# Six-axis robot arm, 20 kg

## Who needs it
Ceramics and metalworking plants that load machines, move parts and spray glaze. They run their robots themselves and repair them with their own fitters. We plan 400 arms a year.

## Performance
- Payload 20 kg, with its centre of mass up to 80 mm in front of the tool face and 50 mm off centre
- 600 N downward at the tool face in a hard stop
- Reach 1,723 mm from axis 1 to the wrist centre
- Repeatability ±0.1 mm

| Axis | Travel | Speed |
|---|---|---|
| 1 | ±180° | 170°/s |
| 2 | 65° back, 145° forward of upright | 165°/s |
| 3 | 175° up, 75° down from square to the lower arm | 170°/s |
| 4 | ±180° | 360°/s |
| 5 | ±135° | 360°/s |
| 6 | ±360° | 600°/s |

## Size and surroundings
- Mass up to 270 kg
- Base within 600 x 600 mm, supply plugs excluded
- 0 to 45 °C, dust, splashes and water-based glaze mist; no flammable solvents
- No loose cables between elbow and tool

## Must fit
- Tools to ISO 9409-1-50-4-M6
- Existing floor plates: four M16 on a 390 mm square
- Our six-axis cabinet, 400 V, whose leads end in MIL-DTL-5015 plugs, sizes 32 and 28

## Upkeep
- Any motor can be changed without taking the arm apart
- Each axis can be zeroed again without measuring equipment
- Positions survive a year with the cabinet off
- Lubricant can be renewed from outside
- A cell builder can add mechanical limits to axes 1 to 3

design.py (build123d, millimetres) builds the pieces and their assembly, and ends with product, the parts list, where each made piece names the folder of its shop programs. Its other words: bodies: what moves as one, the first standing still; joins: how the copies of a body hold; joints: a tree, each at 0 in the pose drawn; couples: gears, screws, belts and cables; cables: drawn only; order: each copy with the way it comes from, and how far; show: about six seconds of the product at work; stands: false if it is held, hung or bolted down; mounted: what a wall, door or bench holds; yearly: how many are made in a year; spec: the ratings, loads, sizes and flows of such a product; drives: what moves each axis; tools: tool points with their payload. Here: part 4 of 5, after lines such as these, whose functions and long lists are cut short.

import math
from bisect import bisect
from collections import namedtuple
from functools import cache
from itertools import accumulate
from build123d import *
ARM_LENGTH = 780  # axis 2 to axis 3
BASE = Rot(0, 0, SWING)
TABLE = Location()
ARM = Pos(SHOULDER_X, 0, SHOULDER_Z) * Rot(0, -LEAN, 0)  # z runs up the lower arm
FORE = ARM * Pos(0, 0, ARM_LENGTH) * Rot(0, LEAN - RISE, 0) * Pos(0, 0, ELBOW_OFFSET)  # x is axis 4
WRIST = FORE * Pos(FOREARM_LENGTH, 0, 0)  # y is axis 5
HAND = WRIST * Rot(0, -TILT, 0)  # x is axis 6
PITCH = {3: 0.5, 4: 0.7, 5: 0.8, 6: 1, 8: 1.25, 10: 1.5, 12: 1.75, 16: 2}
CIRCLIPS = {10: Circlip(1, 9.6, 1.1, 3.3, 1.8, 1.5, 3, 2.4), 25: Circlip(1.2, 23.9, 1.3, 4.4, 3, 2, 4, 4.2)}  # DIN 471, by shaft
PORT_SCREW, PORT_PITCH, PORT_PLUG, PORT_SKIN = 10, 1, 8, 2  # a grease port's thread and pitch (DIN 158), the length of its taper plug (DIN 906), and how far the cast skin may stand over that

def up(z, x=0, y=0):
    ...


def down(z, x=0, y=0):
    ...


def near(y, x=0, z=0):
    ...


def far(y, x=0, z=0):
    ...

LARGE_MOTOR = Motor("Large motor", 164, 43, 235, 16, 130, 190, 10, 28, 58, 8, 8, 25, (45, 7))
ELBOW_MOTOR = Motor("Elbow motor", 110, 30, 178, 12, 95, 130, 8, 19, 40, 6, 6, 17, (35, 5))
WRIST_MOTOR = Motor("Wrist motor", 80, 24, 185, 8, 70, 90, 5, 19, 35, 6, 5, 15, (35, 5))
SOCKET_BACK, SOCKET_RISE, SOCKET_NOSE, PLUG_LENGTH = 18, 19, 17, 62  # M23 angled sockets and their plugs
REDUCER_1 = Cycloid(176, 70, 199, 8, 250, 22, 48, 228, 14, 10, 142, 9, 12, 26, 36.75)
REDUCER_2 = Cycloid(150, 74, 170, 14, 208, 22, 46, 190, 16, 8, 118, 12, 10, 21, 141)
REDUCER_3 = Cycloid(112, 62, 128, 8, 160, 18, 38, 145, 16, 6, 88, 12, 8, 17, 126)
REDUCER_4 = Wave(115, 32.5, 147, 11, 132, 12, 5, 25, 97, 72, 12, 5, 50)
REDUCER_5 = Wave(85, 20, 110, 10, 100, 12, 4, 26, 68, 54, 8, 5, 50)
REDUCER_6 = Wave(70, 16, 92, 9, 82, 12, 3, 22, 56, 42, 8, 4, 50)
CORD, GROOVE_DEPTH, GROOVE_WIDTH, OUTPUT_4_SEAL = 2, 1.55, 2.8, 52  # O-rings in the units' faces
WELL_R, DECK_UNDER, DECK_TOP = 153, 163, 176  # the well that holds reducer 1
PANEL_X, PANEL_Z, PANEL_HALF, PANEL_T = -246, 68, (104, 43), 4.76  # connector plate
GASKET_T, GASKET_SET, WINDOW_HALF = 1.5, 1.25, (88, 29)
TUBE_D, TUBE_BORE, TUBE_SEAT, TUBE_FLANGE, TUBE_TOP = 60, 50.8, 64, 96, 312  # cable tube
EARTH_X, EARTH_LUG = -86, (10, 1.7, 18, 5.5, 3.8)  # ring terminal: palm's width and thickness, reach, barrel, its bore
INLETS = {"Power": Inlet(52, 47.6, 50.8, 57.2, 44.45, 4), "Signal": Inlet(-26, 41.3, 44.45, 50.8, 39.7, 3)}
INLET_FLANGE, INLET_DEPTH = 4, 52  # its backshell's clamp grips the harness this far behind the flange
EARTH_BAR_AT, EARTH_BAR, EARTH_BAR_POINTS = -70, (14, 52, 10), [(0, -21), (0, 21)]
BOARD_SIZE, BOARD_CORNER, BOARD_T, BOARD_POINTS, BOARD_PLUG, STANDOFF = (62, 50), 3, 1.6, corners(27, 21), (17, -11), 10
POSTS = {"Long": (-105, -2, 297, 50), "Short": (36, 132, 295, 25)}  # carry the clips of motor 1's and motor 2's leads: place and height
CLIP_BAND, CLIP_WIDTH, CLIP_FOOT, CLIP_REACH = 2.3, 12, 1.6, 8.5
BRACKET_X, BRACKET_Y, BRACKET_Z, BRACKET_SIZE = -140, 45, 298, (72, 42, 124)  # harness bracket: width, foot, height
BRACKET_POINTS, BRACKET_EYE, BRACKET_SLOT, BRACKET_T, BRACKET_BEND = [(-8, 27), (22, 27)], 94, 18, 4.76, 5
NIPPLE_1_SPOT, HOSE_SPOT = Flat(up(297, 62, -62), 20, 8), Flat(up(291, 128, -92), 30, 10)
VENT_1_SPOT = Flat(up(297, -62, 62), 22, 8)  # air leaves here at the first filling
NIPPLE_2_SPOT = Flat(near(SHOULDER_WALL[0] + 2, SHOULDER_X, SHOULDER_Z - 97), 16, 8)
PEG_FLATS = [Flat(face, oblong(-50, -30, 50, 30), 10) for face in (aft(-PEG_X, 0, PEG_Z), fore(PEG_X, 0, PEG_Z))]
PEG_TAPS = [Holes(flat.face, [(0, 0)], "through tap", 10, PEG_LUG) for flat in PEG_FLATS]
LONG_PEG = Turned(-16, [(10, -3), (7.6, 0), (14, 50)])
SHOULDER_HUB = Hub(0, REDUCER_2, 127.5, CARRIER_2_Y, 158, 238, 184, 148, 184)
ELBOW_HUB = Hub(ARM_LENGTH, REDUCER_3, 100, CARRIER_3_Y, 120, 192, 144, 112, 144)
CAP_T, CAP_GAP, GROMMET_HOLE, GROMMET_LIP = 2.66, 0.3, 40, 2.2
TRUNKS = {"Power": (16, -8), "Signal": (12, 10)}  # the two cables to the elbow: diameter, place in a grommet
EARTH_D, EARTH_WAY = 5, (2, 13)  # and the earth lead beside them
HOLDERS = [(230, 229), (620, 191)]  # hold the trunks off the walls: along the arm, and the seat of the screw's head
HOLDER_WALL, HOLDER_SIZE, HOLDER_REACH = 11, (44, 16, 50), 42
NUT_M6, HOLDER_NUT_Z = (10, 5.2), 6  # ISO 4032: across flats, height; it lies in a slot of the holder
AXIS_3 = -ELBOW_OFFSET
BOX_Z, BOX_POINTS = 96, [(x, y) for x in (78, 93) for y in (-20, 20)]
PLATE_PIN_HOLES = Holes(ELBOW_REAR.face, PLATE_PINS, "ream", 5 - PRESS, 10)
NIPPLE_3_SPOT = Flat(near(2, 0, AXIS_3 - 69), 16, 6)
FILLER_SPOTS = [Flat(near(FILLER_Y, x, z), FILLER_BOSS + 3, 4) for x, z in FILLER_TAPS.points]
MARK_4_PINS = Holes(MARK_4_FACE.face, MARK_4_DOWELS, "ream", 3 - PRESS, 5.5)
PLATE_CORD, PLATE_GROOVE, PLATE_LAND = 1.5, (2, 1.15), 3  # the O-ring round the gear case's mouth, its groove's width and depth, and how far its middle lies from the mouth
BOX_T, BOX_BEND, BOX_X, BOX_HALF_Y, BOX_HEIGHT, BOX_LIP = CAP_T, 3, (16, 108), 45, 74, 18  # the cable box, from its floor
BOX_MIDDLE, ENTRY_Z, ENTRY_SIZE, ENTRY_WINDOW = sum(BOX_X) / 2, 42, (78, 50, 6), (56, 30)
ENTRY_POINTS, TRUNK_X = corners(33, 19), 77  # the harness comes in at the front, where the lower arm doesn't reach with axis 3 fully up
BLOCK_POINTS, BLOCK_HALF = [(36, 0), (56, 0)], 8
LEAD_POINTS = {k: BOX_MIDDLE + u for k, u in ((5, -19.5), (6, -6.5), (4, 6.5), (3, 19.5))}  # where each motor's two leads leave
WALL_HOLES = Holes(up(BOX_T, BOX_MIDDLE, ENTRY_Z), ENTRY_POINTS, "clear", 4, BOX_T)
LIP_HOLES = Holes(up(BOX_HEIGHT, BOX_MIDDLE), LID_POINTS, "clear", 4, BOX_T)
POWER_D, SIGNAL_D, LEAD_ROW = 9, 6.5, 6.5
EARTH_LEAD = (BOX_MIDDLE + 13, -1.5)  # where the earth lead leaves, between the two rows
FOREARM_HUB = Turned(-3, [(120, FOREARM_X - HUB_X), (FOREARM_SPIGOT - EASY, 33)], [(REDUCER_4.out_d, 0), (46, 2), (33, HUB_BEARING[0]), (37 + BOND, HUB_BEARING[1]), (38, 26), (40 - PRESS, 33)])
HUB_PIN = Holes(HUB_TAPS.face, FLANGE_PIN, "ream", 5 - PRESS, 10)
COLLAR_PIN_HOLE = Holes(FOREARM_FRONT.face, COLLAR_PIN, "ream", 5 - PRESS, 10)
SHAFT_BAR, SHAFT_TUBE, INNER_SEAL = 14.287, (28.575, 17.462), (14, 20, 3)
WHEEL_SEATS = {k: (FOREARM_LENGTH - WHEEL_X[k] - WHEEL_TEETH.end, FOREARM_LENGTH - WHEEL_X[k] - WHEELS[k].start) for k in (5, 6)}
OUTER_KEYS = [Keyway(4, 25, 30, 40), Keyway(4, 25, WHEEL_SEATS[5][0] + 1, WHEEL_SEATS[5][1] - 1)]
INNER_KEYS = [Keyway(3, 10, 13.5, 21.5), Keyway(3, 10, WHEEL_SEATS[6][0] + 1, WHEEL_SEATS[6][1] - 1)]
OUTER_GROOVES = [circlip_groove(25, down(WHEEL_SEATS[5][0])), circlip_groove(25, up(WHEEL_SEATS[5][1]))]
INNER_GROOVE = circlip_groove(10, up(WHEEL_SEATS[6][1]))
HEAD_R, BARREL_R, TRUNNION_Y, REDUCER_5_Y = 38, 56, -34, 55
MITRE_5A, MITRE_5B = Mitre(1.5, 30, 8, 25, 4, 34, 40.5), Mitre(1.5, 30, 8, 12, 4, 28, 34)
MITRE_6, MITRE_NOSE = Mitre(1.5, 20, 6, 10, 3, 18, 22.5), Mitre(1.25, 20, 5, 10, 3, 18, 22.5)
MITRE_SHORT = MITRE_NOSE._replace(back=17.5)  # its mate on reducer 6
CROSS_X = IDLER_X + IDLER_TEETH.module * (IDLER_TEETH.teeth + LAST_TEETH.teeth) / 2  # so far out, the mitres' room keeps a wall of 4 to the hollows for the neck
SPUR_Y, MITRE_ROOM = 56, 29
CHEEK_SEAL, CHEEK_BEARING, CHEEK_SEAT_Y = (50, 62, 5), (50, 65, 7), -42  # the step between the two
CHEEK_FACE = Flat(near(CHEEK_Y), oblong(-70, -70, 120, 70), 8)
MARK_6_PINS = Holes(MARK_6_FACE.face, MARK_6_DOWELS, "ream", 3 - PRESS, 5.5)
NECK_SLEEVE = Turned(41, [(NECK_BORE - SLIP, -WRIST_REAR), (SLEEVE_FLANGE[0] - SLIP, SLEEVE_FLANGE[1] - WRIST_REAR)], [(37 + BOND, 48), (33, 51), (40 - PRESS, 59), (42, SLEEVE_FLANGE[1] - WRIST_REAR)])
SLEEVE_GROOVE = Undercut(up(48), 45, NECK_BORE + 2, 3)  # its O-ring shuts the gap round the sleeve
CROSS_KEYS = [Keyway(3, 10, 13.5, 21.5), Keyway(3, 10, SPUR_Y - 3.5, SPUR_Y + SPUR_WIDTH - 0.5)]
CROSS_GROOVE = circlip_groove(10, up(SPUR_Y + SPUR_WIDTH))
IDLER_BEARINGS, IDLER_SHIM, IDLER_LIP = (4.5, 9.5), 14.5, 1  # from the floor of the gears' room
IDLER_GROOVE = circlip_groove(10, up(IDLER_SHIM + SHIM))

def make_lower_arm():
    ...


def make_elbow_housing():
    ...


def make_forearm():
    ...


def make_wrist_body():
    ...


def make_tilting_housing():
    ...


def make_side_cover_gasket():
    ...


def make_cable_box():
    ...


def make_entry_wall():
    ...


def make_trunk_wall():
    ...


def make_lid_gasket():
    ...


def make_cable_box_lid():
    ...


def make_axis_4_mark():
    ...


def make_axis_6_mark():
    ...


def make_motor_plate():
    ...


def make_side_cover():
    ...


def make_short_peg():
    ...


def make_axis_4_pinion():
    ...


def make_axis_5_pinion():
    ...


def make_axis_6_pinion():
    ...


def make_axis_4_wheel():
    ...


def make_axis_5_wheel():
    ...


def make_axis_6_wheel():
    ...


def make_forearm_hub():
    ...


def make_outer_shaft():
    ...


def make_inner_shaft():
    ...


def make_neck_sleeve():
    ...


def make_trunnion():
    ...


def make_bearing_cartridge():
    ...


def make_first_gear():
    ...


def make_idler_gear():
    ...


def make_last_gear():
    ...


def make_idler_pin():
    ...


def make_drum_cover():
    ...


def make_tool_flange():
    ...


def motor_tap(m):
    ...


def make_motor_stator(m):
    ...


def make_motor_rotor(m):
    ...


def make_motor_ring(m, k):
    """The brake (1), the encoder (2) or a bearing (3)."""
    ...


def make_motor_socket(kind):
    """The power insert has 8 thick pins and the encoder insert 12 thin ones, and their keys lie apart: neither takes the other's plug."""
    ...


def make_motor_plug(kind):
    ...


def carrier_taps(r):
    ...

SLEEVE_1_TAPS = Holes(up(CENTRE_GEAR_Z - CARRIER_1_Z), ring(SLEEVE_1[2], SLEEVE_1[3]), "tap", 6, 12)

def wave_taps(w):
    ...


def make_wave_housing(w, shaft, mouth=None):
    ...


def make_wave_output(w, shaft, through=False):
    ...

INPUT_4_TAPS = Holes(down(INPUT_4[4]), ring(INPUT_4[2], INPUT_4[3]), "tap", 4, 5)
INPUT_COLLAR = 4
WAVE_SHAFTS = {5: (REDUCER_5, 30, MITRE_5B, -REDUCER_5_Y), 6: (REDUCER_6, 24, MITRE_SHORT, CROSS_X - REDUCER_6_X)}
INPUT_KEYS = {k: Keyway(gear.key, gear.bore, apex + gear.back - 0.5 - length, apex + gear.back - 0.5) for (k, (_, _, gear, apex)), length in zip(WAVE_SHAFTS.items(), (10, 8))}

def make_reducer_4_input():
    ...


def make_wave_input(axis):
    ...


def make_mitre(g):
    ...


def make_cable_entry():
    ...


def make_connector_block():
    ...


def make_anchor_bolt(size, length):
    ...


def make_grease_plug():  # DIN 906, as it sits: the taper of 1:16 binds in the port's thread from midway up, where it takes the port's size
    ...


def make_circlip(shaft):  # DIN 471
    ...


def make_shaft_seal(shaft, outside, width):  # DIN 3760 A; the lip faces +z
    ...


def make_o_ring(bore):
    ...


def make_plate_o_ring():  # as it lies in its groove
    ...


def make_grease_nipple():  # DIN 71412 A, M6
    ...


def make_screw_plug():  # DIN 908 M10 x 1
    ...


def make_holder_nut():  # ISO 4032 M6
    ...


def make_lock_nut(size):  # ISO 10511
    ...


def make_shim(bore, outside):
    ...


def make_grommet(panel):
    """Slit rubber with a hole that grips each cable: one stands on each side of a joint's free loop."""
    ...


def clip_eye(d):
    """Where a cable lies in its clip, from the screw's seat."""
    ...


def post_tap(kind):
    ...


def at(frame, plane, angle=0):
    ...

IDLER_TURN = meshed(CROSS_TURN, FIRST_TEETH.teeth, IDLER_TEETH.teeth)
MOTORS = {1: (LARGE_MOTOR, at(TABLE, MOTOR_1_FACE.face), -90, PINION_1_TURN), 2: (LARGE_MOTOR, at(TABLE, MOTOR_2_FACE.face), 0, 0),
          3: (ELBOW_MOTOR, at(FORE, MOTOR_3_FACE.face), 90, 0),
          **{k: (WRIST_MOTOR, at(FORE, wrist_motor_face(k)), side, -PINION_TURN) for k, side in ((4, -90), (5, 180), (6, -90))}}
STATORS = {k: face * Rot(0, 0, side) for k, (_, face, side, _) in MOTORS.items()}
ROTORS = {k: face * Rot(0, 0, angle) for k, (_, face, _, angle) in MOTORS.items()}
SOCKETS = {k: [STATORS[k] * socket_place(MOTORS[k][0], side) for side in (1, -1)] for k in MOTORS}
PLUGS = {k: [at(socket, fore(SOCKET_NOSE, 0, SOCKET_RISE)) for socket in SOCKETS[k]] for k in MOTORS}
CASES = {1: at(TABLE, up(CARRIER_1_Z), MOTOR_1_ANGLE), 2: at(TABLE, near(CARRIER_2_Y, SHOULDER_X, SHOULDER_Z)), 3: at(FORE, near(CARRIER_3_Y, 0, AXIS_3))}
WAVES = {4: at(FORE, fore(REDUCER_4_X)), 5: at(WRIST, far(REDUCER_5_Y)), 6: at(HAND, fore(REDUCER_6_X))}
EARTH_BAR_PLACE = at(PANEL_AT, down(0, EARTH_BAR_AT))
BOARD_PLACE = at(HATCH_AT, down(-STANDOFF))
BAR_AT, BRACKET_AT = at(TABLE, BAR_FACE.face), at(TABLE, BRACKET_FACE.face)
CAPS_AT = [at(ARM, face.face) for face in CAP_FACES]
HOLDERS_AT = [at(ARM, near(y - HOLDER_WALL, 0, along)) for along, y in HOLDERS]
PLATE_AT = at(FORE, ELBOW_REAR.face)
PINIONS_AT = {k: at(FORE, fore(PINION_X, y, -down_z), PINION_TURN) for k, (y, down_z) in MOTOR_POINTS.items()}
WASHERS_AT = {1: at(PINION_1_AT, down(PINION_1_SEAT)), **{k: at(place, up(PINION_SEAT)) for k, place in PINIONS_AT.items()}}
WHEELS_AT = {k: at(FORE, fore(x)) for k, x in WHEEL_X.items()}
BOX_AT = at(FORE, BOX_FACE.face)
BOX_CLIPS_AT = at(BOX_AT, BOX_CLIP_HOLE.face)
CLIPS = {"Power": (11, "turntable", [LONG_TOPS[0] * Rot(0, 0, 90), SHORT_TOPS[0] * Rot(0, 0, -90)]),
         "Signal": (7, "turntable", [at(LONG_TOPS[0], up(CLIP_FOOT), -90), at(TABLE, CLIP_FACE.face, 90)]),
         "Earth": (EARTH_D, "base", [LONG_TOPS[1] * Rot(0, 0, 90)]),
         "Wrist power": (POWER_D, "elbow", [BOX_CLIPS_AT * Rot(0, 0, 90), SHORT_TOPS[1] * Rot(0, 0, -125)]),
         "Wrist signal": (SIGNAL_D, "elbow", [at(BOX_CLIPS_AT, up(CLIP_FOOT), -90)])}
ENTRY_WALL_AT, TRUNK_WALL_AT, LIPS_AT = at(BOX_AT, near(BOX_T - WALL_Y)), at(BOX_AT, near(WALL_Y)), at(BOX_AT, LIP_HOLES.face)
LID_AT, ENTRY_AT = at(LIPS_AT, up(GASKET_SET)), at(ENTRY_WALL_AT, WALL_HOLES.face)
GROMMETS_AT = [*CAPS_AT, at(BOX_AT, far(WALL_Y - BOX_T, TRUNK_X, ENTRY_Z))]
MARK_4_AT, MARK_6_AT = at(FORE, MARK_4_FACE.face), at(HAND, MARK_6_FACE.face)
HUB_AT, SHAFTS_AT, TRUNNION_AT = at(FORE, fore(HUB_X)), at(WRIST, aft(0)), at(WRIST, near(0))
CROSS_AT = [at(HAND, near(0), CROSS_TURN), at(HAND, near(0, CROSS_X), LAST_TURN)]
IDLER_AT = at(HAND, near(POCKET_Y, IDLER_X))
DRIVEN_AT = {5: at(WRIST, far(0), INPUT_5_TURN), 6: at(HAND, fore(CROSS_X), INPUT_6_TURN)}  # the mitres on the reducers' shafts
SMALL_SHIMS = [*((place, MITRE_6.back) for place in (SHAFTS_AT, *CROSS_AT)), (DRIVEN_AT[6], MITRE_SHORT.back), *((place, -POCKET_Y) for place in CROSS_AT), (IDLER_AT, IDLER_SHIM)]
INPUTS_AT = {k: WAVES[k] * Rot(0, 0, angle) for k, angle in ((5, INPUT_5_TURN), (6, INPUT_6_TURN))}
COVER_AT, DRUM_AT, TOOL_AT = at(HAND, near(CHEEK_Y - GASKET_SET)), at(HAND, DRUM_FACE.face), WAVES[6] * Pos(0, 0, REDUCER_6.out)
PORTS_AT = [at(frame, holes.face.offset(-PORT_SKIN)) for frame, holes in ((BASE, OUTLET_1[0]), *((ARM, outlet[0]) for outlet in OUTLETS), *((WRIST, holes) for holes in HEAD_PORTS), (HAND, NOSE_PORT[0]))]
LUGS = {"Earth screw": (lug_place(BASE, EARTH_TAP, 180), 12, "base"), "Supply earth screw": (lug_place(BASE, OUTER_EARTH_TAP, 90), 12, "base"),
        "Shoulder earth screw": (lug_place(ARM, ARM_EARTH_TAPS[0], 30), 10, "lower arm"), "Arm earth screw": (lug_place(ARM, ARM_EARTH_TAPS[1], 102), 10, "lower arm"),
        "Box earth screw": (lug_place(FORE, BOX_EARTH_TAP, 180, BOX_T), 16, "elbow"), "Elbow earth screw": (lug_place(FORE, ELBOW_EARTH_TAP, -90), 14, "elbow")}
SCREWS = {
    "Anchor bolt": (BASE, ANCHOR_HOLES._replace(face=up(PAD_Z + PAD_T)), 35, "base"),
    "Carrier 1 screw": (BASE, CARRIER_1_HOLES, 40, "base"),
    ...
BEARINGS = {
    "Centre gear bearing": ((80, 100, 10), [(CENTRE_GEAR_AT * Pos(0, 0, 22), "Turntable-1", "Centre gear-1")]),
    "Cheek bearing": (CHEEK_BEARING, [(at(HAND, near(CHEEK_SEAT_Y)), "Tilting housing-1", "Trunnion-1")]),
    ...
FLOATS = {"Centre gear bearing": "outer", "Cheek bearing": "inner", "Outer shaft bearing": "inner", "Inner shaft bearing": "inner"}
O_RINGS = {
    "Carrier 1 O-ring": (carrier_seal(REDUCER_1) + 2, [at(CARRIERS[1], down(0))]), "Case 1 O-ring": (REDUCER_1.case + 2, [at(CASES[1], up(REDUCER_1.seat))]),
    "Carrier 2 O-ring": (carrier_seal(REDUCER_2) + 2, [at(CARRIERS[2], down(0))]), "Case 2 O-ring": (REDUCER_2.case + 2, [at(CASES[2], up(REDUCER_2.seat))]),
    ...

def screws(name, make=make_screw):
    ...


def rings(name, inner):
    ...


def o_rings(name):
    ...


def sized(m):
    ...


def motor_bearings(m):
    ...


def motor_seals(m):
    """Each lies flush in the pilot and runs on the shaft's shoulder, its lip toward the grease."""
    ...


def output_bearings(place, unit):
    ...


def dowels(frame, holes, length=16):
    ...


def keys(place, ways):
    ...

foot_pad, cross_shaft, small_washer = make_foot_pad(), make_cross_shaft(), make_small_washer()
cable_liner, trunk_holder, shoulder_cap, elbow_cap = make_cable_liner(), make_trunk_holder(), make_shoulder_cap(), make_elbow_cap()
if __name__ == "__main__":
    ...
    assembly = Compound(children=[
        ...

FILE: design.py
        at(TABLE, PEG_FLATS[1].face) * make_short_peg(),  # Short peg-1
        *[at(frame, spot.face) * make_grease_nipple() for frame, spot in ((TABLE, NIPPLE_1_SPOT), (TABLE, NIPPLE_2_SPOT), (FORE, NIPPLE_3_SPOT))],  # Grease nipple
        *[STATORS[k] * make_motor_stator(LARGE_MOTOR) for k in sized(LARGE_MOTOR)],  # Large motor stator
        *[ROTORS[k] * make_motor_rotor(LARGE_MOTOR) for k in sized(LARGE_MOTOR)],  # Large motor rotor
        *[STATORS[k] * make_motor_ring(LARGE_MOTOR, 1) for k in sized(LARGE_MOTOR)],  # Large motor brake
        *[STATORS[k] * make_motor_ring(LARGE_MOTOR, 2) for k in sized(LARGE_MOTOR)],  # Large motor encoder
        *motor_bearings(LARGE_MOTOR),  # Large motor bearing
        *motor_seals(LARGE_MOTOR),  # Large motor seal
        *[SOCKETS[k][0] * make_motor_socket("power") for k in sized(LARGE_MOTOR)],  # Large motor socket
        *[SOCKETS[k][1] * make_motor_socket("encoder") for k in sized(LARGE_MOTOR)],  # Large motor encoder socket
        *o_rings("Large motor O-ring"),  # Large motor O-ring
        *[STATORS[k] * make_motor_stator(ELBOW_MOTOR) for k in sized(ELBOW_MOTOR)],  # Elbow motor stator
        *[ROTORS[k] * make_motor_rotor(ELBOW_MOTOR) for k in sized(ELBOW_MOTOR)],  # Elbow motor rotor
        *[STATORS[k] * make_motor_ring(ELBOW_MOTOR, 1) for k in sized(ELBOW_MOTOR)],  # Elbow motor brake
        *[STATORS[k] * make_motor_ring(ELBOW_MOTOR, 2) for k in sized(ELBOW_MOTOR)],  # Elbow motor encoder
        *motor_bearings(ELBOW_MOTOR),  # Elbow motor bearing
        *motor_seals(ELBOW_MOTOR),  # Elbow motor seal
        *[SOCKETS[k][0] * make_motor_socket("power") for k in sized(ELBOW_MOTOR)],  # Elbow motor socket
        *[SOCKETS[k][1] * make_motor_socket("encoder") for k in sized(ELBOW_MOTOR)],  # Elbow motor encoder socket
        *o_rings("Elbow motor O-ring"),  # Elbow motor O-ring
        *[STATORS[k] * make_motor_stator(WRIST_MOTOR) for k in sized(WRIST_MOTOR)],  # Wrist motor stator
        *[ROTORS[k] * make_motor_rotor(WRIST_MOTOR) for k in sized(WRIST_MOTOR)],  # Wrist motor rotor
        *[STATORS[k] * make_motor_ring(WRIST_MOTOR, 1) for k in sized(WRIST_MOTOR)],  # Wrist motor brake
        *[STATORS[k] * make_motor_ring(WRIST_MOTOR, 2) for k in sized(WRIST_MOTOR)],  # Wrist motor encoder
        *motor_bearings(WRIST_MOTOR),  # Wrist motor bearing
        *motor_seals(WRIST_MOTOR),  # Wrist motor seal
        *[SOCKETS[k][0] * make_motor_socket("power") for k in sized(WRIST_MOTOR)],  # Wrist motor socket
        *[SOCKETS[k][1] * make_motor_socket("encoder") for k in sized(WRIST_MOTOR)],  # Wrist motor encoder socket
        *o_rings("Wrist motor O-ring"),  # Wrist motor O-ring
        *[PLUGS[k][0] * make_motor_plug("power") for k in MOTORS],  # Motor plug
        *[PLUGS[k][1] * make_motor_plug("encoder") for k in MOTORS],  # Encoder plug
        ARM * make_lower_arm(),  # Lower arm-1
        *[place * trunk_holder for place in HOLDERS_AT],  # Trunk holder
        *[at(place, up(HOLDER_NUT_Z), 90) * make_holder_nut() for place in HOLDERS_AT],  # Holder nut
        *[CAPS_AT[0] * Rot(0, 0, angle) * shoulder_cap for angle in (0, 180)],  # Shoulder cap
        *[CAPS_AT[1] * Rot(0, 0, angle) * elbow_cap for angle in (0, 180)],  # Elbow cap
        *[place * make_grommet(CAP_T) for place in GROMMETS_AT],  # Grommet
        at(BRACKET_AT, far(0, 0, BRACKET_EYE), -90) * make_grommet(BRACKET_T),  # Bracket grommet-1
        FORE * make_elbow_housing(),  # Elbow housing-1
        *[at(FORE, spot.face) * make_screw_plug() for spot in FILLER_SPOTS],  # Filler plug
        at(TABLE, VENT_1_SPOT.face) * make_screw_plug(),  # Vent plug-1
        *[place * make_grease_plug() for place in PORTS_AT],  # Grease plug
        PLATE_AT * make_motor_plate(),  # Motor plate-1
        PLATE_AT * Pos(0, 0, PLATE_GROOVE[1] / 2) * make_plate_o_ring(),  # Motor plate O-ring-1
        *[*dowels(FORE, PLATE_PIN_HOLES), *dowels(HUB_AT, HUB_PIN), *dowels(FORE, COLLAR_PIN_HOLE)],  # Dowel
        PINIONS_AT[4] * make_axis_4_pinion(),  # Axis 4 pinion-1
        WHEELS_AT[4] * make_axis_4_wheel(),  # Axis 4 wheel-1
        PINIONS_AT[5] * make_axis_5_pinion(),  # Axis 5 pinion-1
        WHEELS_AT[5] * make_axis_5_wheel(),  # Axis 5 wheel-1
        PINIONS_AT[6] * make_axis_6_pinion(),  # Axis 6 pinion-1
        WHEELS_AT[6] * make_axis_6_wheel(),  # Axis 6 wheel-1
        *[WASHERS_AT[k] * small_washer for k in (4, 5, 6)],  # Small washer
        *[at(SHAFTS_AT, cut.face) * make_circlip(25) for cut in OUTER_GROOVES],  # Large circlip
        *[at(place, cut.face) * make_circlip(10) for place, cut in zip((SHAFTS_AT, *CROSS_AT, IDLER_AT), (INNER_GROOVE, CROSS_GROOVE, CROSS_GROOVE, IDLER_GROOVE))],  # Small circlip
        WAVES[4] * make_wave_housing(REDUCER_4, 44),  # Reducer 4 housing-1
        WAVES[4] * make_wave_output(REDUCER_4, 44, through=True),  # Reducer 4 output-1
        WAVES[4] * make_reducer_4_input(),  # Reducer 4 input-1
        *output_bearings(WAVES[4], REDUCER_4),  # Reducer 4 bearing
        *o_rings("Reducer 4 O-ring"),  # Reducer 4 O-ring
        *o_rings("Hub O-ring"),  # Hub O-ring
        BOX_AT * make_cable_box(),  # Cable box-1
        ENTRY_WALL_AT * make_entry_wall(),  # Entry wall-1
        TRUNK_WALL_AT * make_trunk_wall(),  # Trunk wall-1
        LIPS_AT * make_lid_gasket(),  # Lid gasket-1
        LID_AT * make_cable_box_lid(),  # Cable box lid-1
        ENTRY_AT * make_cable_entry(),  # Cable entry-1
        at(BOX_AT, up(BOX_T)) * make_connector_block(),  # Connector block-1
        *[at(place, down(-BOX_T, x, y)) * make_lock_nut(4) for place, holes in ((ENTRY_AT, WALL_HOLES), (LIPS_AT, LIP_HOLES)) for x, y in holes.points],  # Lock nut
        at(BOX_CLIPS_AT, down(-BOX_T)) * make_lock_nut(5),  # Clip nut-1
        MARK_4_AT * make_axis_4_mark(),  # Axis 4 mark-1
        *[*dowels(FORE, MARK_4_PINS, 8), *dowels(HAND, MARK_6_PINS, 8)],  # Mark dowel
        HUB_AT * make_forearm_hub(),  # Forearm hub-1
        FORE * make_forearm(),  # Forearm-1
        SHAFTS_AT * make_outer_shaft(),  # Outer shaft-1
        SHAFTS_AT * make_inner_shaft(),  # Inner shaft-1
        SHAFTS_AT * make_neck_sleeve(),  # Neck sleeve-1
        at(SHAFTS_AT, SLEEVE_GROOVE.face.offset(SLEEVE_GROOVE.height / 2)) * make_o_ring(SLEEVE_GROOVE.inner),  # Neck sleeve O-ring-1
        *rings("Outer shaft bearing", False),  # Outer shaft bearing outer ring
        *rings("Outer shaft bearing", True),  # Outer shaft bearing inner ring
        *rings("Inner shaft bearing", False),  # Inner shaft bearing outer ring
        *rings("Inner shaft bearing", True),  # Inner shaft bearing inner ring
        *[place * make_shaft_seal(28, 40, 7) for place in (at(HUB_AT, down(FOREARM_HUB.inner[-1][1])), at(SHAFTS_AT, down(NECK_SLEEVE.inner[1][1] + 7)))],  # Outer shaft seal
        at(SHAFTS_AT, up(WHEEL_SEATS[5][1])) * make_shaft_seal(*INNER_SEAL),  # Inner shaft seal-1
        *[*keys(SHAFTS_AT, OUTER_KEYS), *keys(INPUTS_AT[5], [INPUT_KEYS[5]])],  # Large key
        *[*keys(SHAFTS_AT, INNER_KEYS[:1]), *keys(CROSS_AT[0], CROSS_KEYS[:1]), *keys(CROSS_AT[1], CROSS_KEYS[:1]), *keys(INPUTS_AT[6], [INPUT_KEYS[6]])],  # Small key
        *[*keys(SHAFTS_AT, INNER_KEYS[1:]), *keys(CROSS_AT[0], CROSS_KEYS[1:]), *keys(CROSS_AT[1], CROSS_KEYS[1:])],  # Long key
        WRIST * make_wrist_body(),  # Wrist body-1
        SHAFTS_AT * make_mitre(MITRE_5A),  # Axis 5 driving mitre-1
        DRIVEN_AT[5] * make_mitre(MITRE_5B),  # Axis 5 driven mitre-1
        *[place * make_mitre(MITRE_6) for place in (SHAFTS_AT, CROSS_AT[0])],  # Axis 6 mitre
        CROSS_AT[1] * make_mitre(MITRE_NOSE),  # Nose mitre-1
        DRIVEN_AT[6] * make_mitre(MITRE_SHORT),  # Short nose mitre-1
        WAVES[5] * make_wave_housing(*WAVE_SHAFTS[5][:2], MITRE_5B.bore + INPUT_COLLAR),  # Reducer 5 housing-1
        at(HAND, far(REDUCER_5_Y)) * make_wave_output(*WAVE_SHAFTS[5][:2]),  # Reducer 5 output-1
        INPUTS_AT[5] * make_wave_input(5),  # Reducer 5 input-1
        *output_bearings(WAVES[5], REDUCER_5),  # Reducer 5 bearing
        *o_rings("Reducer 5 O-ring"),  # Reducer 5 O-ring
        TRUNNION_AT * make_trunnion(),  # Trunnion-1
        *o_rings("Trunnion O-ring"),  # Trunnion O-ring
        *rings("Cheek bearing", False),  # Cheek bearing outer ring
        *rings("Cheek bearing", True),  # Cheek bearing inner ring
        at(HAND, near(CHEEK_SEAT_Y + CHEEK_SEAL[2])) * make_shaft_seal(*CHEEK_SEAL),  # Cheek seal-1
        HAND * make_tilting_housing(),  # Tilting housing-1
        at(HAND, near(0, CROSS_X)) * make_bearing_cartridge(),  # Bearing cartridge-1
        *[place * cross_shaft for place in CROSS_AT],  # Cross shaft
        *[place * Pos(0, 0, z) * make_shim(10, 12) for place, z in SMALL_SHIMS],  # Small shim
        DRIVEN_AT[5] * Pos(0, 0, MITRE_5B.back) * make_shim(12, 18),  # Middle shim-1
        SHAFTS_AT * Pos(0, 0, MITRE_5A.back) * make_shim(25, 28),  # Large shim-1
        *rings("Cross shaft bearing", False),  # Cross shaft bearing outer ring
        *rings("Cross shaft bearing", True),  # Cross shaft bearing inner ring
        CROSS_AT[0] * Pos(0, 0, SPUR_Y) * make_first_gear(),  # First gear-1
        at(IDLER_AT, up(IDLER_BEARINGS[0] - IDLER_LIP), IDLER_TURN) * make_idler_gear(),  # Idler gear-1

        CROSS_AT[1] * Pos(0, 0, SPUR_Y) * make_last_gear(),  # Last gear-1
        IDLER_AT * make_idler_pin(),  # Idler pin-1
        *rings("Idler bearing", False),  # Idler bearing outer ring
        *rings("Idler bearing", True),  # Idler bearing inner ring
        at(HAND, CHEEK_FACE.face) * make_side_cover_gasket(),  # Side cover gasket-1
        COVER_AT * make_side_cover(),  # Side cover-1
        DRUM_AT * make_drum_cover(),  # Drum cover-1
        MARK_6_AT * make_axis_6_mark(),  # Axis 6 mark-1
        WAVES[6] * make_wave_housing(*WAVE_SHAFTS[6][:2], MITRE_SHORT.bore + INPUT_COLLAR),  # Reducer 6 housing-1
        WAVES[6] * make_wave_output(*WAVE_SHAFTS[6][:2]),  # Reducer 6 output-1
        INPUTS_AT[6] * make_wave_input(6),  # Reducer 6 input-1
        *output_bearings(WAVES[6], REDUCER_6),  # Reducer 6 bearing
        *o_rings("Reducer 6 O-ring"),  # Reducer 6 O-ring
        TOOL_AT * make_tool_flange(),  # Tool flange-1
        *screws("Anchor bolt", make_anchor_bolt),  # Anchor bolt
        *screws("Carrier 1 screw"),  # Carrier 1 screw
        *screws("Cable tube screw"),  # Cable tube screw
        *screws("Earth screw"),  # Earth screw
        *screws("Supply earth screw"),  # Supply earth screw
        *screws("Shoulder earth screw"),  # Shoulder earth screw
        *screws("Arm earth screw"),  # Arm earth screw
        *screws("Box earth screw"),  # Box earth screw
        *screws("Elbow earth screw"),  # Elbow earth screw
        *screws("Connector plate screw"),  # Connector plate screw
        *screws("Power inlet screw"),  # Power inlet screw
        *screws("Signal inlet screw"),  # Signal inlet screw
        *screws("Earth bar screw"),  # Earth bar screw
        *screws("Earth clip screw"),  # Earth clip screw
        *screws("Battery cover screw"),  # Battery cover screw
        *screws("Standoff screw"),  # Standoff screw
        *screws("Board screw"),  # Board screw
        *screws("Case 1 screw"),  # Case 1 screw
        *screws("Centre gear screw"),  # Centre gear screw
        *screws("Pinion 1 screw"),  # Pinion 1 screw
        *screws("Motor 1 screw"),  # Motor 1 screw
        *screws("Motor 2 screw"),  # Motor 2 screw
        *screws("Rim block screw"),  # Rim block screw
        *screws("Bracket screw"),  # Bracket screw
        *screws("Long post screw"),  # Long post screw
        *screws("Short post screw"),  # Short post screw
        *screws("Ring clip screw"),  # Ring clip screw
        *screws("Case 2 screw"),  # Case 2 screw
        *screws("Input gear 2 screw"),  # Input gear 2 screw
        *screws("Carrier 2 screw"),  # Carrier 2 screw
        *screws("Carrier 3 screw"),  # Carrier 3 screw
        *screws("Lower holder screw"),  # Lower holder screw
        *screws("Upper holder screw"),  # Upper holder screw
        *screws("Shoulder cap screw"),  # Shoulder cap screw
        *screws("Elbow cap screw"),  # Elbow cap screw
        *screws("Case 3 screw"),  # Case 3 screw
        *screws("Input gear 3 screw"),  # Input gear 3 screw
        *screws("Motor 3 screw"),  # Motor 3 screw
        *screws("Motor 4 screw"),  # Motor 4 screw
        *screws("Motor 5 screw"),  # Motor 5 screw
        *screws("Motor 6 screw"),  # Motor 6 screw
        *screws("Motor plate screw"),  # Motor plate screw
        *screws("Pinion 4 screw"),  # Pinion 4 screw
        *screws("Pinion 5 screw"),  # Pinion 5 screw
        *screws("Pinion 6 screw"),  # Pinion 6 screw
        *screws("Reducer 4 screw"),  # Reducer 4 screw
        *screws("Wheel 4 screw"),  # Wheel 4 screw
        *screws("Cable box screw"),  # Cable box screw
        *screws("Connector block screw"),  # Connector block screw
        *screws("Cable entry screw"),  # Cable entry screw
        *screws("Box clip screw"),  # Box clip screw
        *screws("Plate clip screw"),  # Plate clip screw
        *screws("Lid screw"),  # Lid screw
        *screws("Axis 4 mark screw"),  # Axis 4 mark screw
        *screws("Hub screw"),  # Hub screw
        *screws("Forearm screw"),  # Forearm screw
        *screws("Collar screw"),  # Collar screw
        *screws("Trunnion screw"),  # Trunnion screw
        *screws("Reducer 5 screw"),  # Reducer 5 screw
        *screws("Drum screw"),  # Drum screw
        *screws("Output 5 screw"),  # Output 5 screw
        *screws("Side cover screw"),  # Side cover screw
        *screws("Reducer 6 screw"),  # Reducer 6 screw
        *screws("Axis 6 mark screw"),  # Axis 6 mark screw
        *screws("Tool flange screw"),  # Tool flange screw
    ])


# ------------------------------------------------------------------ the product
def xyz(vector):
    return [round(v, 4) for v in vector]


def point(place, x=0, y=0, z=0):
    return xyz((place * Pos(x, y, z)).position)


def heading(place, x=0, y=0, z=1):
    return xyz((place * Pos(x, y, z)).position - place.position)


def each(name, *numbers):
    return [f"{name}-{k}" for k in numbers]


def one(*names):
    return [f"{name}-1" for name in names]


def screw_set(name):
    return each(name, *range(1, len(SCREWS[name][1].points) + 1))


def fastened(body_name):
    return [copy for name, (*_, owner) in SCREWS.items() if owner == body_name for copy in screw_set(name)]


def outer(name, *numbers):
    return each(f"{name} outer ring", *numbers)


def inner(name, *numbers):
    return each(f"{name} inner ring", *numbers)


def motor_part(axis, part):
    m = MOTORS[axis][0]
    k = sized(m).index(axis) + 1
    return each(f"{m.name} {part}", *((2 * k - 1, 2 * k) if part == "bearing" else (k,)))


def motor_case(axis):
    return [copy for part in ("stator", "brake", "encoder", "bearing", "seal", "socket", "encoder socket") for copy in motor_part(axis, part)]


def motor_fitted(axis):
    return [*motor_case(axis), *motor_part(axis, "O-ring"), f"Motor plug-{axis}", f"Encoder plug-{axis}"]


def reducer_bearings(*axes):
    return [copy for axis in axes for copy in each(f"Reducer {axis} bearing", *((1, 2) if axis < 4 else (1,)))]


def tapped(*features):
    return [{"male": False, "d": h.size, "pitch": PITCH[h.size], "from": point(h.face.location, x, y), "to": point(h.face.location, x, y, -h.depth)} for h in features for x, y in h.points]


def thread(male, d, pitch, start, end, **more):
    return [{"male": male, "d": d, "pitch": pitch, "from": list(start), "to": list(end), **more}]


def made(name, material, finish, **more):
    return {name: {"folder": name.lower().replace(" ", "_"), "material": material, "finish": finish, **more}}


def bought(name, title, material, finish, grams, **more):
    return {name: {"bought": title, "material": material, "finish": finish, "grams": grams, **more}}


def motor(m, title, stator, rotor, brake, encoder, seal):
    return {**bought(f"{m.name} stator", title, "steel", "black paint", stator), **bought(f"{m.name} rotor", title, "steel", "steel", rotor, threads=tapped(motor_tap(m))),
            **bought(f"{m.name} brake", title, "steel", "blackened steel", brake), **bought(f"{m.name} encoder", title, "plastic", "black plastic", encoder),
            **bought(f"{m.name} bearing", title, "steel", "steel", round(rotor / 20)), **bought(f"{m.name} seal", title, "rubber", "black rubber", seal),
            **{name: piece for part in ("socket", "encoder socket") for name, piece in
               bought(f"{m.name} {part}", title, "zinc", "chrome", 60, threads=thread(True, 23, 1, (SOCKET_NOSE + 9, 0, SOCKET_RISE), (SOCKET_NOSE, 0, SOCKET_RISE))).items()}}


def reducer(axis, title, grams, taps):
    parts = ("case", "carrier", "input", "bearing") if axis < 4 else ("housing", "output", "input", "bearing")
    return {name: piece for part, mass, holes in zip(parts, grams, ([], *taps, []))
            for name, piece in bought(f"Reducer {axis} {part}", title, "steel", ORANGE if axis in (2, 3, 4) and part == parts[0] else "blackened steel", mass, **({"threads": tapped(*holes)} if holes else {})).items()}


def bearing(name, title, grams=None):
    if grams:
        return {**bought(f"{name} outer ring", title, "steel", "steel", grams[0]), **bought(f"{name} inner ring", title, "steel", "steel", grams[1])}
    return {f"{name} outer ring": {"bought": title}, f"{name} inner ring": {"bought": title}}


def hinge(name, on, moves, place, limits=None):
    return {"name": name, "type": "hinge", "on": on, "moves": moves, "at": point(place), "axis": heading(place), **({"range": limits} if limits else {})}


def spinner(name, on, place):
    return hinge(name, on, name, place)


def mesh(follows, drive, ratio, follower, driver, **more):
    return {"follows": follows, "drive": drive, "ratio": ratio, "between": [follower, driver], **more}


def drive(axis, rated, peak, speed, **more):
    return {"joint": f"axis {axis}", "by": [*motor_part(axis, "stator"), *motor_part(axis, "rotor")], "rated": rated, "peak": peak, "speed": speed, "brake": True, **more}


def put(copies, place=None, travel=0, way=(0, 0, 1)):
    """One step of the assembly: the copies come along the place's z axis, or another way of it; a negative travel comes from the other side."""
    step = {"put": [copies] if isinstance(copies, str) else copies}
    return {**step, "from": heading(place, *(Vector(way) * math.copysign(1, travel))), "travel": abs(travel)} if travel else step


def screw_in(name, more=40):
    place, holes, length, _ = SCREWS[name]
    return put(screw_set(name), place * holes.face.location, length + holes.sunk + more)


def earth(name, travel=40):
    """A ring terminal and its screw."""
    return [put(f"Earth lug-{list(LUGS).index(name) + 1}", LUGS[name][0], travel), screw_in(name, travel)]


def plug_in(*numbers):
    """Grease plugs go in with sealant on their threads."""
    return [put(f"Grease plug-{k}", PORTS_AT[k - 1], 25) for k in numbers]


def holder_steps(k, name, hub):
    """A trunk holder goes in by a hub's opening and along the inside of the arm."""
    way = [heading(ARM, 0, -3, 0), heading(ARM, 0, 0, hub.along - HOLDERS[k - 1][0]), heading(ARM, 0, 100, 0)]
    return [group(f"holder {k}", put(f"Trunk holder-{k}"), put(f"Holder nut-{k}", HOLDERS_AT[k - 1], 20, ACROSS)), {"put": [f"@holder {k}"], "path": way}, screw_in(f"{name} holder screw")]


def screw_in_beside(name):
    """Screws that come from above and below to their places beside the forearm's tube."""
    place, holes, length, _ = SCREWS[name]
    face = place * holes.face.location
    return [{"put": [copy for copy, (_, y) in zip(screw_set(name), holes.points) if y * side > 0], "path": [heading(face, z=length + 5), heading(face, y=90 * side, z=0)]} for side in (1, -1)]


def group(name, *steps):
    return {"group": name, "steps": list(steps)}


def press_in(name, number, travel):
    return put([*outer(name, number), *inner(name, number)], BEARINGS[name][1][number - 1][0], travel)


def motor_group(axis, *steps):
    return group(f"motor {axis}", put([*motor_case(axis), *motor_part(axis, "rotor")]), put(motor_part(axis, "O-ring"), STATORS[axis], -70), *steps)


def mount_motor(axis, travel):
    return [put(f"@motor {axis}", STATORS[axis], travel), screw_in(f"Motor {axis} screw", MOTORS[axis][0].length)]


def cycloid_group(axis, *steps):
    return group(f"reducer {axis}", put(one(*(f"Reducer {axis} {part}" for part in ("case", "carrier", "input"))) + reducer_bearings(axis)),
                 put(f"Case {axis} O-ring-1", CASES[axis], 60), put(f"Carrier {axis} O-ring-1", CASES[axis], -20), *steps)


def wave_group(axis, *steps):
    return group(f"reducer {axis}", put(one(*(f"Reducer {axis} {part}" for part in ("housing", "output", "input"))) + reducer_bearings(axis)),
                 put(f"Reducer {axis} O-ring-1", WAVES[axis], -60), *steps)


def cross_group(name, housing, mitre, k):
    place = CROSS_AT[k - 1]
    return group(name, put(housing), press_in("Cross shaft bearing", 2 * k - 1, -20), put(f"Cross shaft-{k}", place, 60), press_in("Cross shaft bearing", 2 * k, 30),
                 put(f"Small shim-{k + 1}", place, -25), put(f"Small shim-{k + 4}", place, 25), put(f"Small key-{k + 1}", place, 30, ALONG), put(mitre, place, -25),
                 {"put": [f"Long key-{k + 1}"], "path": [heading(place, 3, 0, 0), heading(place, 0, 0, 20)]})


def wrist_motor_steps(axis):
    pinion = PINIONS_AT[axis]
    return [motor_group(axis, put(f"Axis {axis} pinion-1", pinion, 50), put(f"Small washer-{axis - 3}", pinion, 50), screw_in(f"Pinion {axis} screw")), *mount_motor(axis, 90)]


ORANGE, IRON, ALUMINIUM, STEEL, GEAR_STEEL = "#f9a11b paint", "ductile iron", "aluminium A356", "steel C45", "alloy steel 42CrMo4"
PLATE, STAINLESS, BILLET, SHAFTING = "mild steel S235", "stainless steel 304", "aluminium 6061-T6", "hardened shaft steel"
PEG_THREAD = thread(True, 10, PITCH[10], (0, 0, LONG_PEG.start), (0, 0, LONG_PEG.outer[0][1]))
PLUG, PLUG_THREAD = "screw plug DIN908 M10x1, steel, hexagon socket 5", thread(True, PORT_SCREW, PORT_PITCH, (0, 0, -1.5), (0, 0, -8))
# set in retaining compound: the two bearings that locate the long shafts both ways, the hub's, the motor plate's, the cheek's and the idler's bearings, the cartridge, the keyed mitres once their shims are chosen,
# the liners, and, in a grade that a puller frees, the two keyed gears that carry axis 6's highest torque
BONDED = [*outer("Outer shaft bearing", 1, 2), *outer("Inner shaft bearing", 1, 2), *outer("Cheek bearing", 1), *outer("Idler bearing", 1, 2), *one("Bearing cartridge", "Axis 5 driving mitre", "Axis 5 driven mitre"),
          *each("Axis 6 mitre", 1, 2), *one("Nose mitre", "Short nose mitre"), *each("Cable liner", 1, 2), *one("Axis 6 wheel", "First gear")]
FLOATING = [f"{name} {side} ring-1" for name, side in FLOATS.items()]
ALONG, ACROSS = (1, 0, 0), (0, 1, 0)
PAINTED = [f"{name} screw" for name in ("Case 2", "Case 3", "Shoulder cap", "Elbow cap", "Reducer 4", "Forearm", "Collar", "Drum", "Output 5", "Side cover")]  # sprayed with the arm


def cable(d, finish, *legs):
    """A cable along corners, each rounded as widely as its neighbours allow. A leg is a body, a frame and corners in that frame."""
    owners, spots = zip(*[(owner, Vector(point(frame, *corner))) for owner, frame, *way in legs for corner in way])
    runs = [b - a for a, b in zip(spots, spots[1:])]
    bends = [0, *(math.tan(math.radians(a.get_angle(b)) / 2) for a, b in zip(runs, runs[1:])), 0]
    room = [run.length / max(a + b, 0.1) for run, a, b in zip(runs, bends, bends[1:])]
    through = [(owners[0], spots[0], runs[0])]
    for k in range(1, len(runs)):
        back = min(room[k - 1], room[k]) * bends[k]
        through += [(owners[k], spots[k] + run.normalized() * back * side, run) for run, side in ((runs[k - 1], -1), (runs[k], 1))]
    through.append((owners[-1], spots[-1], runs[-1]))
    kept = [a for a, b in zip(through, through[1:]) if (b[1] - a[1]).length > 2] + through[-1:]
    return {"d": d, "finish": finish, "through": [[owner, xyz(spot), xyz(run.normalized())] for owner, spot, run in kept]}


def to_plug(axis, k, straight):
    """The last leg of a motor's lead."""
    return "turntable" if axis < 3 else "elbow", PLUGS[axis][k], (0, 0, PLUG_LENGTH + straight), (0, 0, PLUG_LENGTH)


def from_inlet(kind, spot, height, straight=50):
    """Out of an inlet's cable clamp."""
    across = INLETS[kind].at + spot
    return "base", BASE, (INLET_BACK, across, height), (INLET_BACK + straight, across, height)


def up_the_tube(height, x, y):
    """Through the hollow of axis 1, clear of its liners."""
    return [("base", TABLE, (x, y, height), (x, y, DECK_UNDER - 20)), ("turntable", TABLE, (x, y, TUBE_TOP))]


def through_clip(kind, number, way, before, after):
    """The straight through a clip, with a corner at each end; way is 1 along the clip's y."""
    diameter, owner, places = CLIPS[kind]
    x, _, z = clip_eye(diameter)
    return owner, places[number - 1], *((x, way * y, z) for y in (-before, -CLIP_WIDTH / 2, CLIP_WIDTH / 2, after))


def from_bar(k, straight):
    """Out of a terminal of the earth bar."""
    return "base", EARTH_BAR_PLACE, (3, 7 * k, EARTH_BAR[2]), (3, 7 * k, EARTH_BAR[2] + straight)


def to_lug(name, straight=17):
    place, _, owner = LUGS[name]
    return owner, place, *((EARTH_LUG[2] + x, 0, EARTH_LUG[3] / 2) for x in (straight, 0))


def reverse(leg):
    return *leg[:2], *leg[:1:-1]


def to_shoulder(spot, x, y, loop):
    """From the tube's top through the bracket and in along axis 2; x and y are the cable's place in a grommet."""
    eye, across, cap = BRACKET_Z + BRACKET_EYE + x, BRACKET_X + y, SHOULDER_HUB.cap - GROMMET_LIP
    return [("turntable", TABLE, (*spot, eye), (across, -20 + 2.5 * y, eye), (across, BRACKET_Y - GROMMET_LIP, eye), (across, BRACKET_Y + 10, eye), (across, loop, eye)),
            ("turntable", ARM, (x, loop, -y)), ("lower arm", ARM, (x, cap + 8, -y), (x, cap, -y))]


def to_box(x, y):
    """Out along axis 3 and up to the connector block."""
    cap, box = ELBOW_HUB.cap - GROMMET_LIP, BOX_Z + ENTRY_Z - y
    return [("lower arm", ARM, (x, cap, ARM_LENGTH - y), (x, cap + 8, ARM_LENGTH - y)),
            ("elbow", FORE, (x + y, 275 + y, AXIS_3 - y), (TRUNK_X + 8 + x + 2 * y, 255 - y, 90 - y), (TRUNK_X + 5 + x, 130, box), (TRUNK_X + x, BOX_HALF_Y + 3, box), (TRUNK_X + x, BLOCK_HALF, box))]


def trunk(kind, finish, rise, *spot):
    """The cores for axes 3 to 6: over the turntable, through the lower arm and its two holders, to the cable box."""
    d, x = TRUNKS[kind]
    (low, y0), (high, y1) = ((along, y - HOLDER_WALL - HOLDER_REACH) for along, y in HOLDERS)
    inside = [*((x, y0, s) for s in (0, low - 8, low + 8, low + 80)), *((x, y1, s) for s in (high - 80, high - 8, high + 8, ARM_LENGTH))]
    return cable(d, finish, from_inlet(kind, *rise), *up_the_tube(rise[1], *spot), *to_shoulder(spot, x, 0, 325 + x), ("lower arm", ARM, *inside), *to_box(x, 0))


def lead(axis, power, k, straight, *way, clipped=()):
    """From the connector block, through the cable entry and along any clipped legs, to a motor on the elbow."""
    x, z = LEAD_POINTS[axis], BOX_Z + ENTRY_Z + (LEAD_ROW if power else -LEAD_ROW)
    return cable(POWER_D if power else SIGNAL_D, POWER if power else SIGNAL, ("elbow", FORE, (x, -BLOCK_HALF, z), (x, -50, z), (x, way[0], z), *way[1:]), *clipped, to_plug(axis, k, straight))


POWER, SIGNAL, EARTH, INLET_BACK = "#f0782d rubber", "#3fa04a rubber", "#b5c21e rubber", PANEL_X - GASKET_SET - PANEL_T + INLET_DEPTH
# Supply, from the controller's cabinet (left out) by way of the two inlets:
#   motor power: six servo drives on a 560 V DC link, 3 x 400 V; peak 18 A (axes 1 and 2, 2.5 mm2), 9 A (axis 3, 1.5 mm2), 6 A (axes 4 to 6, 0.75 mm2)
#   brakes: 24 V from the cabinet, one output an axis, 1 A (axes 1 and 2), 0.7 A (axis 3), 0.45 A (axes 4 to 6); a pair in each orange lead
#   the power inlet's poles: six of 23 A for the phases of axes 1 and 2 and the seventh for earth; twelve of 13 A for the other phases and twelve for the brakes; four are spare
#   protective earth: 6 mm2 from the cabinet to the ring terminal outside the base, and 2.5 mm2 by the inlet to the earth bar. The bar takes the motors' earth cores,
#     the 6 mm2 lead to the base, and the 6 mm2 lead to the lower arm, from where another goes on to the cable box and the elbow
#   encoders: 5 V, 0.15 A from each drive, and RS-485; two pairs and a screen in each green lead, 30 of the signal inlet's 37 poles
#   encoder back-up: 3.6 V, 0.1 mA from the battery board behind its own hatch in the base; a third pair in each green lead
# The cables that pass a joint are robot cable for 360 degrees of twist a metre each way. Each is gripped on both sides of the joint; the free lengths between ask 345 at most.
# Each drive trips on its motor's overload or thermistor. The cabinet's two-channel stop circuit cuts the drives and the brake outputs, so the brakes close. The arm has no other sensor and no fan.
CABLES = [
    cable(11, POWER, from_inlet("Power", -9, 78), *up_the_tube(78, -12, -9.5), ("turntable", TABLE, (-12, -9.5, 350)), through_clip("Power", 1, 1, 30, 45),
          ("turntable", TABLE, (-180, -60, 350), (-180, -140, 395)), to_plug(1, 0, 40)),
    cable(7, SIGNAL, from_inlet("Signal", -8, 74), *up_the_tube(74, -1, -17), ("turntable", TABLE, (-1, -17, 345)), through_clip("Signal", 1, -1, 25, 40),
          ("turntable", TABLE, (-147, -85, 400)), to_plug(1, 1, 60)),
    cable(11, POWER, from_inlet("Power", 6, 57), *up_the_tube(57, 10, 11), ("turntable", TABLE, (10, 11, 355)), through_clip("Power", 2, 1, 48, 78),
          ("turntable", TABLE, (114, 0, 326), (124, -50, 330), (195, -50, 338)), to_plug(2, 0, 42)),
    cable(7, SIGNAL, from_inlet("Signal", -6, 58), *up_the_tube(58, 14, -9), ("turntable", TABLE, (14, -9, 380), (8, 45, 435)), through_clip("Signal", 2, 1, 32, 38),
          ("turntable", TABLE, (24, -25, 450), (58, -32, 408), (105, -50, 372)), to_plug(2, 1, 26)),
    trunk("Power", POWER, (8, 75), -8, 9.5),
    trunk("Signal", SIGNAL, (7, 66), 3, -3),
    cable(EARTH_D, EARTH, from_inlet("Power", -10, 63, 20), ("base", BASE, (INLET_BACK + 22, 20, 38), (INLET_BACK + 22, -45, 38)), reverse(from_bar(-2, 55))),
    cable(EARTH_D, EARTH, from_bar(2, 60), to_lug("Earth screw", 30)),
    cable(EARTH_D, EARTH, from_bar(0, 45), through_clip("Earth", 1, -1, 45, 28), ("base", TABLE, (17, -60, 40)), *up_the_tube(40, 17, 1), ("turntable", TABLE, (17, 1, 345), (4, 20, 380)), *to_shoulder((-40, 18), *EARTH_WAY, 278),
          ("lower arm", ARM, (EARTH_WAY[0], 205, -EARTH_WAY[1]), (10, 185, -25)), to_lug("Shoulder earth screw")),
    cable(EARTH_D, EARTH, reverse(to_lug("Arm earth screw")), ("lower arm", ARM, (-30, 171, ARM_LENGTH - 24), (EARTH_WAY[0], 171, ARM_LENGTH - EARTH_WAY[1])), *to_box(*EARTH_WAY)),
    cable(EARTH_D, EARTH, ("elbow", BOX_AT, (48, -BLOCK_HALF, BOX_T + 3)), to_lug("Box earth screw", 19.5)),
    cable(EARTH_D, EARTH, ("elbow", BOX_AT, *((EARTH_LEAD[0], y, ENTRY_Z + EARTH_LEAD[1]) for y in (-BLOCK_HALF, -50, -128))),
          ("elbow", FORE, (80, -122, 70), (62, -120, 10), (48, -127, -45), (54, -128, -104), (92, -118, -112), (92, -50, -135), (84, -25, -152)), to_lug("Elbow earth screw", 20)),
    cable(4, "black rubber", from_inlet("Signal", 4, 78, 20), ("base", BASE, (INLET_BACK + 50, -15, 100), (-80, 70, 100)), ("base", BOARD_PLACE, (*BOARD_PLUG, 90), (*BOARD_PLUG, BOARD_T))),
    lead(6, True, 0, 50, -108, (50, -108, 75)),
    lead(6, False, 1, 22, -90, (52, -92, 84), (20, -100, 46)),
    lead(4, True, 0, 78, -104, (68, -114, 60)),
    lead(4, False, 1, 20, -82, (62, -90, 108), (58, -96, 78), (44, -88, 25), (34, -90, -14), (36, -101, -80)),
    lead(3, True, 0, 30, -108, (82, -104, 70), (62, -104, 10), (42, -114, -45), (50, -116, -92), (88, -112, -98), (136, -106, -104), (136, -52, -116)),
    lead(3, False, 1, 21, -94, (92, -96, 70), (72, -95, 0), (54, -98, -50), (64, -97, -92), (116, -94, -94), (116, -102, -135), (116, -62, -150)),
    # motor 5's leads are clipped to the box and lie close round the motor, clear of the lower arm as it folds back
    lead(5, True, 0, 8, -115, clipped=[through_clip("Wrist power", 1, -1, 92, 62), through_clip("Wrist power", 2, -1, 33, 37)]),
    lead(5, False, 1, 30, -69, (-4, -75, 109), clipped=[through_clip("Wrist signal", 1, 1, 25, 61), ("elbow", FORE, (-14, 87, 19))]),
]

product = {
    "name": "Six-axis industrial robot arm, 20 kg",
    "yearly": 400,
    "pieces": {
        **made("Base", IRON, ORANGE), **made("Turntable", IRON, ORANGE, threads=tapped(*PEG_TAPS)), **made("Lower arm", IRON, ORANGE),
        **made("Elbow housing", ALUMINIUM, ORANGE), **made("Forearm", ALUMINIUM, ORANGE), **made("Wrist body", ALUMINIUM, ORANGE), **made("Tilting housing", ALUMINIUM, ORANGE),
        **made("Foot pad", PLATE, "grey paint"), **made("Connector plate", PLATE, ORANGE), **made("Connector gasket", "rubber NBR", "black rubber"),
        **made("Cable tube gasket", "rubber NBR", "black rubber"), **made("Side cover gasket", "rubber NBR", "black rubber"),
        **made("Large washer", STEEL, "steel"), **made("Small washer", STEEL, "steel"),
        **made("Battery cover", PLATE, ORANGE), **made("Battery gasket", "rubber NBR", "black rubber"), **made("Lid gasket", "rubber NBR", "black rubber"),
        **made("Entry wall", STAINLESS, "stainless steel"), **made("Trunk wall", STAINLESS, "stainless steel"),
        **made("Cable liner", "PA6", "white plastic"), **made("Trunk holder", "PA12", "white plastic"),
        **made("Battery board", "FR4", "green plastic"), **made("Cable tube", STEEL, "blackened steel"),
        **made("Centre gear", GEAR_STEEL, "steel"), **made("Axis 1 pinion", GEAR_STEEL, "steel"), **made("Rim block", PLATE, "grey paint"),
        **made("Long peg", GEAR_STEEL, "blackened steel", threads=PEG_THREAD), **made("Short peg", GEAR_STEEL, "blackened steel", threads=PEG_THREAD),
        **made("Shoulder cap", PLATE, ORANGE), **made("Elbow cap", PLATE, ORANGE), **made("Motor plate", BILLET, ORANGE),
        **{name: piece for k in (4, 5, 6) for gear in ("pinion", "wheel") for name, piece in made(f"Axis {k} {gear}", GEAR_STEEL, "steel").items()},
        **made("Harness bracket", STAINLESS, "stainless steel"), **made("Cable box", STAINLESS, "stainless steel"), **made("Cable box lid", STAINLESS, "stainless steel"),
        **made("Axis 4 mark", PLATE, "grey paint"), **made("Axis 6 mark", PLATE, "blackened steel"), **made("Forearm hub", BILLET, ORANGE),
        **made("Outer shaft", SHAFTING, "steel"), **made("Inner shaft", SHAFTING, "steel"), **made("Neck sleeve", BILLET, "aluminium"),
        **made("Trunnion", STEEL, "steel"), **made("Bearing cartridge", BILLET, "aluminium"), **made("Cross shaft", STEEL, "steel"),
        **made("First gear", GEAR_STEEL, "steel"), **made("Idler gear", GEAR_STEEL, "steel"), **made("Last gear", GEAR_STEEL, "steel"), **made("Idler pin", STEEL, "steel"),
        **made("Side cover", BILLET, ORANGE), **made("Drum cover", BILLET, ORANGE), **made("Tool flange", STEEL, "blackened steel"),
        **motor(LARGE_MOTOR, "AC servo motor 3 kW 400 V, 9.5 N m at 3000 rpm, 5000 rpm at most, 24 V brake of 16 N m, 17-bit absolute encoder, thermal protector (PTC) read by the encoder, with oil seal", 7900, 2900, 1500, 250, 10),
        **motor(ELBOW_MOTOR, "AC servo motor 1.2 kW 400 V, 4 N m at 3000 rpm, 5000 rpm at most, 24 V brake of 5 N m, 17-bit absolute encoder, thermal protector (PTC) read by the encoder, with oil seal", 3190, 1100, 550, 130, 5),
        **motor(WRIST_MOTOR, "AC servo motor 750 W 400 V, 2.4 N m at 3000 rpm, 5000 rpm at most, 24 V brake of 2.5 N m, 17-bit absolute encoder, thermal protector (PTC) read by the encoder, with oil seal", 1740, 600, 310, 70, 5),
        **reducer(1, "cycloidal reducer, sealed, hollow, size 100C, 36.75 to 1, 980 N m", (6730, 11330, 900, 270), ([carrier_taps(REDUCER_1)], [SLEEVE_1_TAPS])),
        **reducer(2, "cycloidal reducer, sealed, size 100N, 141 to 1, 1000 N m", (4070, 8970, 400, 230), ([carrier_taps(REDUCER_2)], [])),
        **reducer(3, "cycloidal reducer, sealed, size 42N, 126 to 1, 412 N m, two dowel holes in its case", (1730, 3980, 250, 170), ([carrier_taps(REDUCER_3)], [])),
        **reducer(4, "strain wave reducer, hollow-shaft unit, size 32, 50 to 1, 76 N m, tilting moment 580 N m", (2985, 825, 400, 150), ([wave_taps(REDUCER_4)], [INPUT_4_TAPS])),
        **reducer(5, "strain wave reducer, shaft-input unit 25, 50 to 1, 51 N m", (1000, 430, 170, 100), ([wave_taps(REDUCER_5)], [])),
        **reducer(6, "strain wave reducer, shaft-input unit 20, 50 to 1, 33 N m", (540, 230, 90, 80), ([wave_taps(REDUCER_6)], [])),
        **bought("Axis 5 driving mitre", "mitre gear, module 1.5, 30 teeth, bore 25 H7, keyway 4, hardened", "steel", "steel", 95),
        **bought("Axis 5 driven mitre", "mitre gear, module 1.5, 30 teeth, bore 12 H7, keyway 4, hardened", "steel", "steel", 100),
        **bought("Axis 6 mitre", "mitre gear, module 1.5, 20 teeth, bore 10 H7, keyway 3, hardened", "steel", "steel", 30),
        **bought("Nose mitre", "mitre gear, module 1.25, 20 teeth, bore 10 H7, keyway 3, hardened", "steel", "steel", 22),
        **bought("Short nose mitre", "mitre gear, module 1.25, 20 teeth, short hub, bore 10 H7, keyway 3, hardened", "steel", "steel", 15),
        **bearing("Centre gear bearing", "thin section bearing 80 x 100 x 10, radial, sealed, clearance C3, 15 kN", (70, 63)), **bearing("Cheek bearing", "thin section bearing 50 x 65 x 7, radial, clearance C3, 6.1 kN", (24, 21)),
        **bearing("Outer shaft bearing", "ball bearing 25 x 37 x 7, sealed, clearance C3, 4.3 kN", (12, 10)), **bearing("Inner shaft bearing", "ball bearing 10 x 19 x 5, sealed, clearance C3, 1.7 kN", (3, 2)), **bearing("Cross shaft bearing", "ball bearing 10 x 22 x 6, open, clearance C3, 2.7 kN", (6, 3)), **bearing("Idler bearing", "BEARING 6800"),
        **bought("Cable tube seal", "rotary shaft seal 60 x 80 x 8, type A, nbr", "rubber", "black rubber", 39),
        **bought("Outer shaft seal", "rotary shaft seal 28 x 40 x 7, type A, nbr", "rubber", "black rubber", 10),
        **bought("Cheek seal", "rotary shaft seal 50 x 62 x 5, type A, nbr", "rubber", "black rubber", 11),
        **bought("Inner shaft seal", "rotary shaft seal 14 x 20 x 3, nbr", "rubber", "black rubber", 1),
        **{name: piece for size, shaft, grams in (("Large", 25, 1.9), ("Small", 10, 0.43))
           for name, piece in bought(f"{size} circlip", f"shaft circlip DIN 471 {shaft} x {CIRCLIPS[shaft].thick}", "spring steel", "blackened spring steel", grams, flexible=True).items()},
        **bought("Middle shim", "shim ring 12 x 18 x 0.5, steel, DIN 988", "steel", "steel", 0.55),
        **{name: {"bought": f"ORING {bore}x{CORD}"} for name, (bore, _) in O_RINGS.items()}, "Neck sleeve O-ring": {"bought": f"ORING {SLEEVE_GROOVE.inner}x{CORD}"},
        **bought("Motor plate O-ring", f"O-ring 170 x {PLATE_CORD}, NBR 70", "rubber", "black rubber", 1.2),
        **bought("Large key", "parallel key 4 x 4 x 10, round ends, DIN 6885", "steel", "steel", 1.2), **bought("Small key", "parallel key 3 x 3 x 8, round ends, DIN 6885", "steel", "steel", 0.5),
        **bought("Long key", "parallel key 3 x 3 x 12, round ends, DIN 6885", "steel", "steel", 0.8),
        **bought("Small shim", "precision shim ring 10 x 12 x 0.5, steel", "steel", "steel", 0.13), **bought("Large shim", "precision shim ring 25 x 28 x 0.5, steel", "steel", "steel", 0.47),
        **bought("Earth lug", "bare ring terminal 6 mm2, M6", "copper, tinned", "tin", 2.1), "Lock nut": {"bought": "ISO10511 M4"}, "Clip nut": {"bought": "ISO7040 M5"}, "Holder nut": {"bought": "ISO4032 M6"},
        **bought("Grease nipple", "straight grease nipple M6, conical head", "steel", "zinc steel", 3.1, threads=thread(True, 6, PITCH[6], (0, 0, 0), (0, 0, -5.5))),
        **bought("Filler plug", PLUG, "steel", ORANGE, 7.3, threads=PLUG_THREAD), **bought("Vent plug", PLUG, "steel", "zinc steel", 7.3, threads=PLUG_THREAD),
        **bought("Grease plug", "taper screw plug DIN906 M10x1, steel, hexagon socket 5", "steel", ORANGE, 4, threads=thread(True, PORT_SCREW, PORT_PITCH, (0, 0, 0), (0, 0, -PORT_PLUG), taper="1:16")),
        **{name: piece for kind, grams in (("Long", 33), ("Short", 17)) for name, piece in bought(
            f"{kind} post", f"steel spacer M5 x {POSTS[kind][3]}, hexagonal, male and female", "steel", "zinc steel", grams, threads=tapped(post_tap(kind)) + thread(True, 5, PITCH[5], (0, 0, 0), (0, 0, -8))).items()},
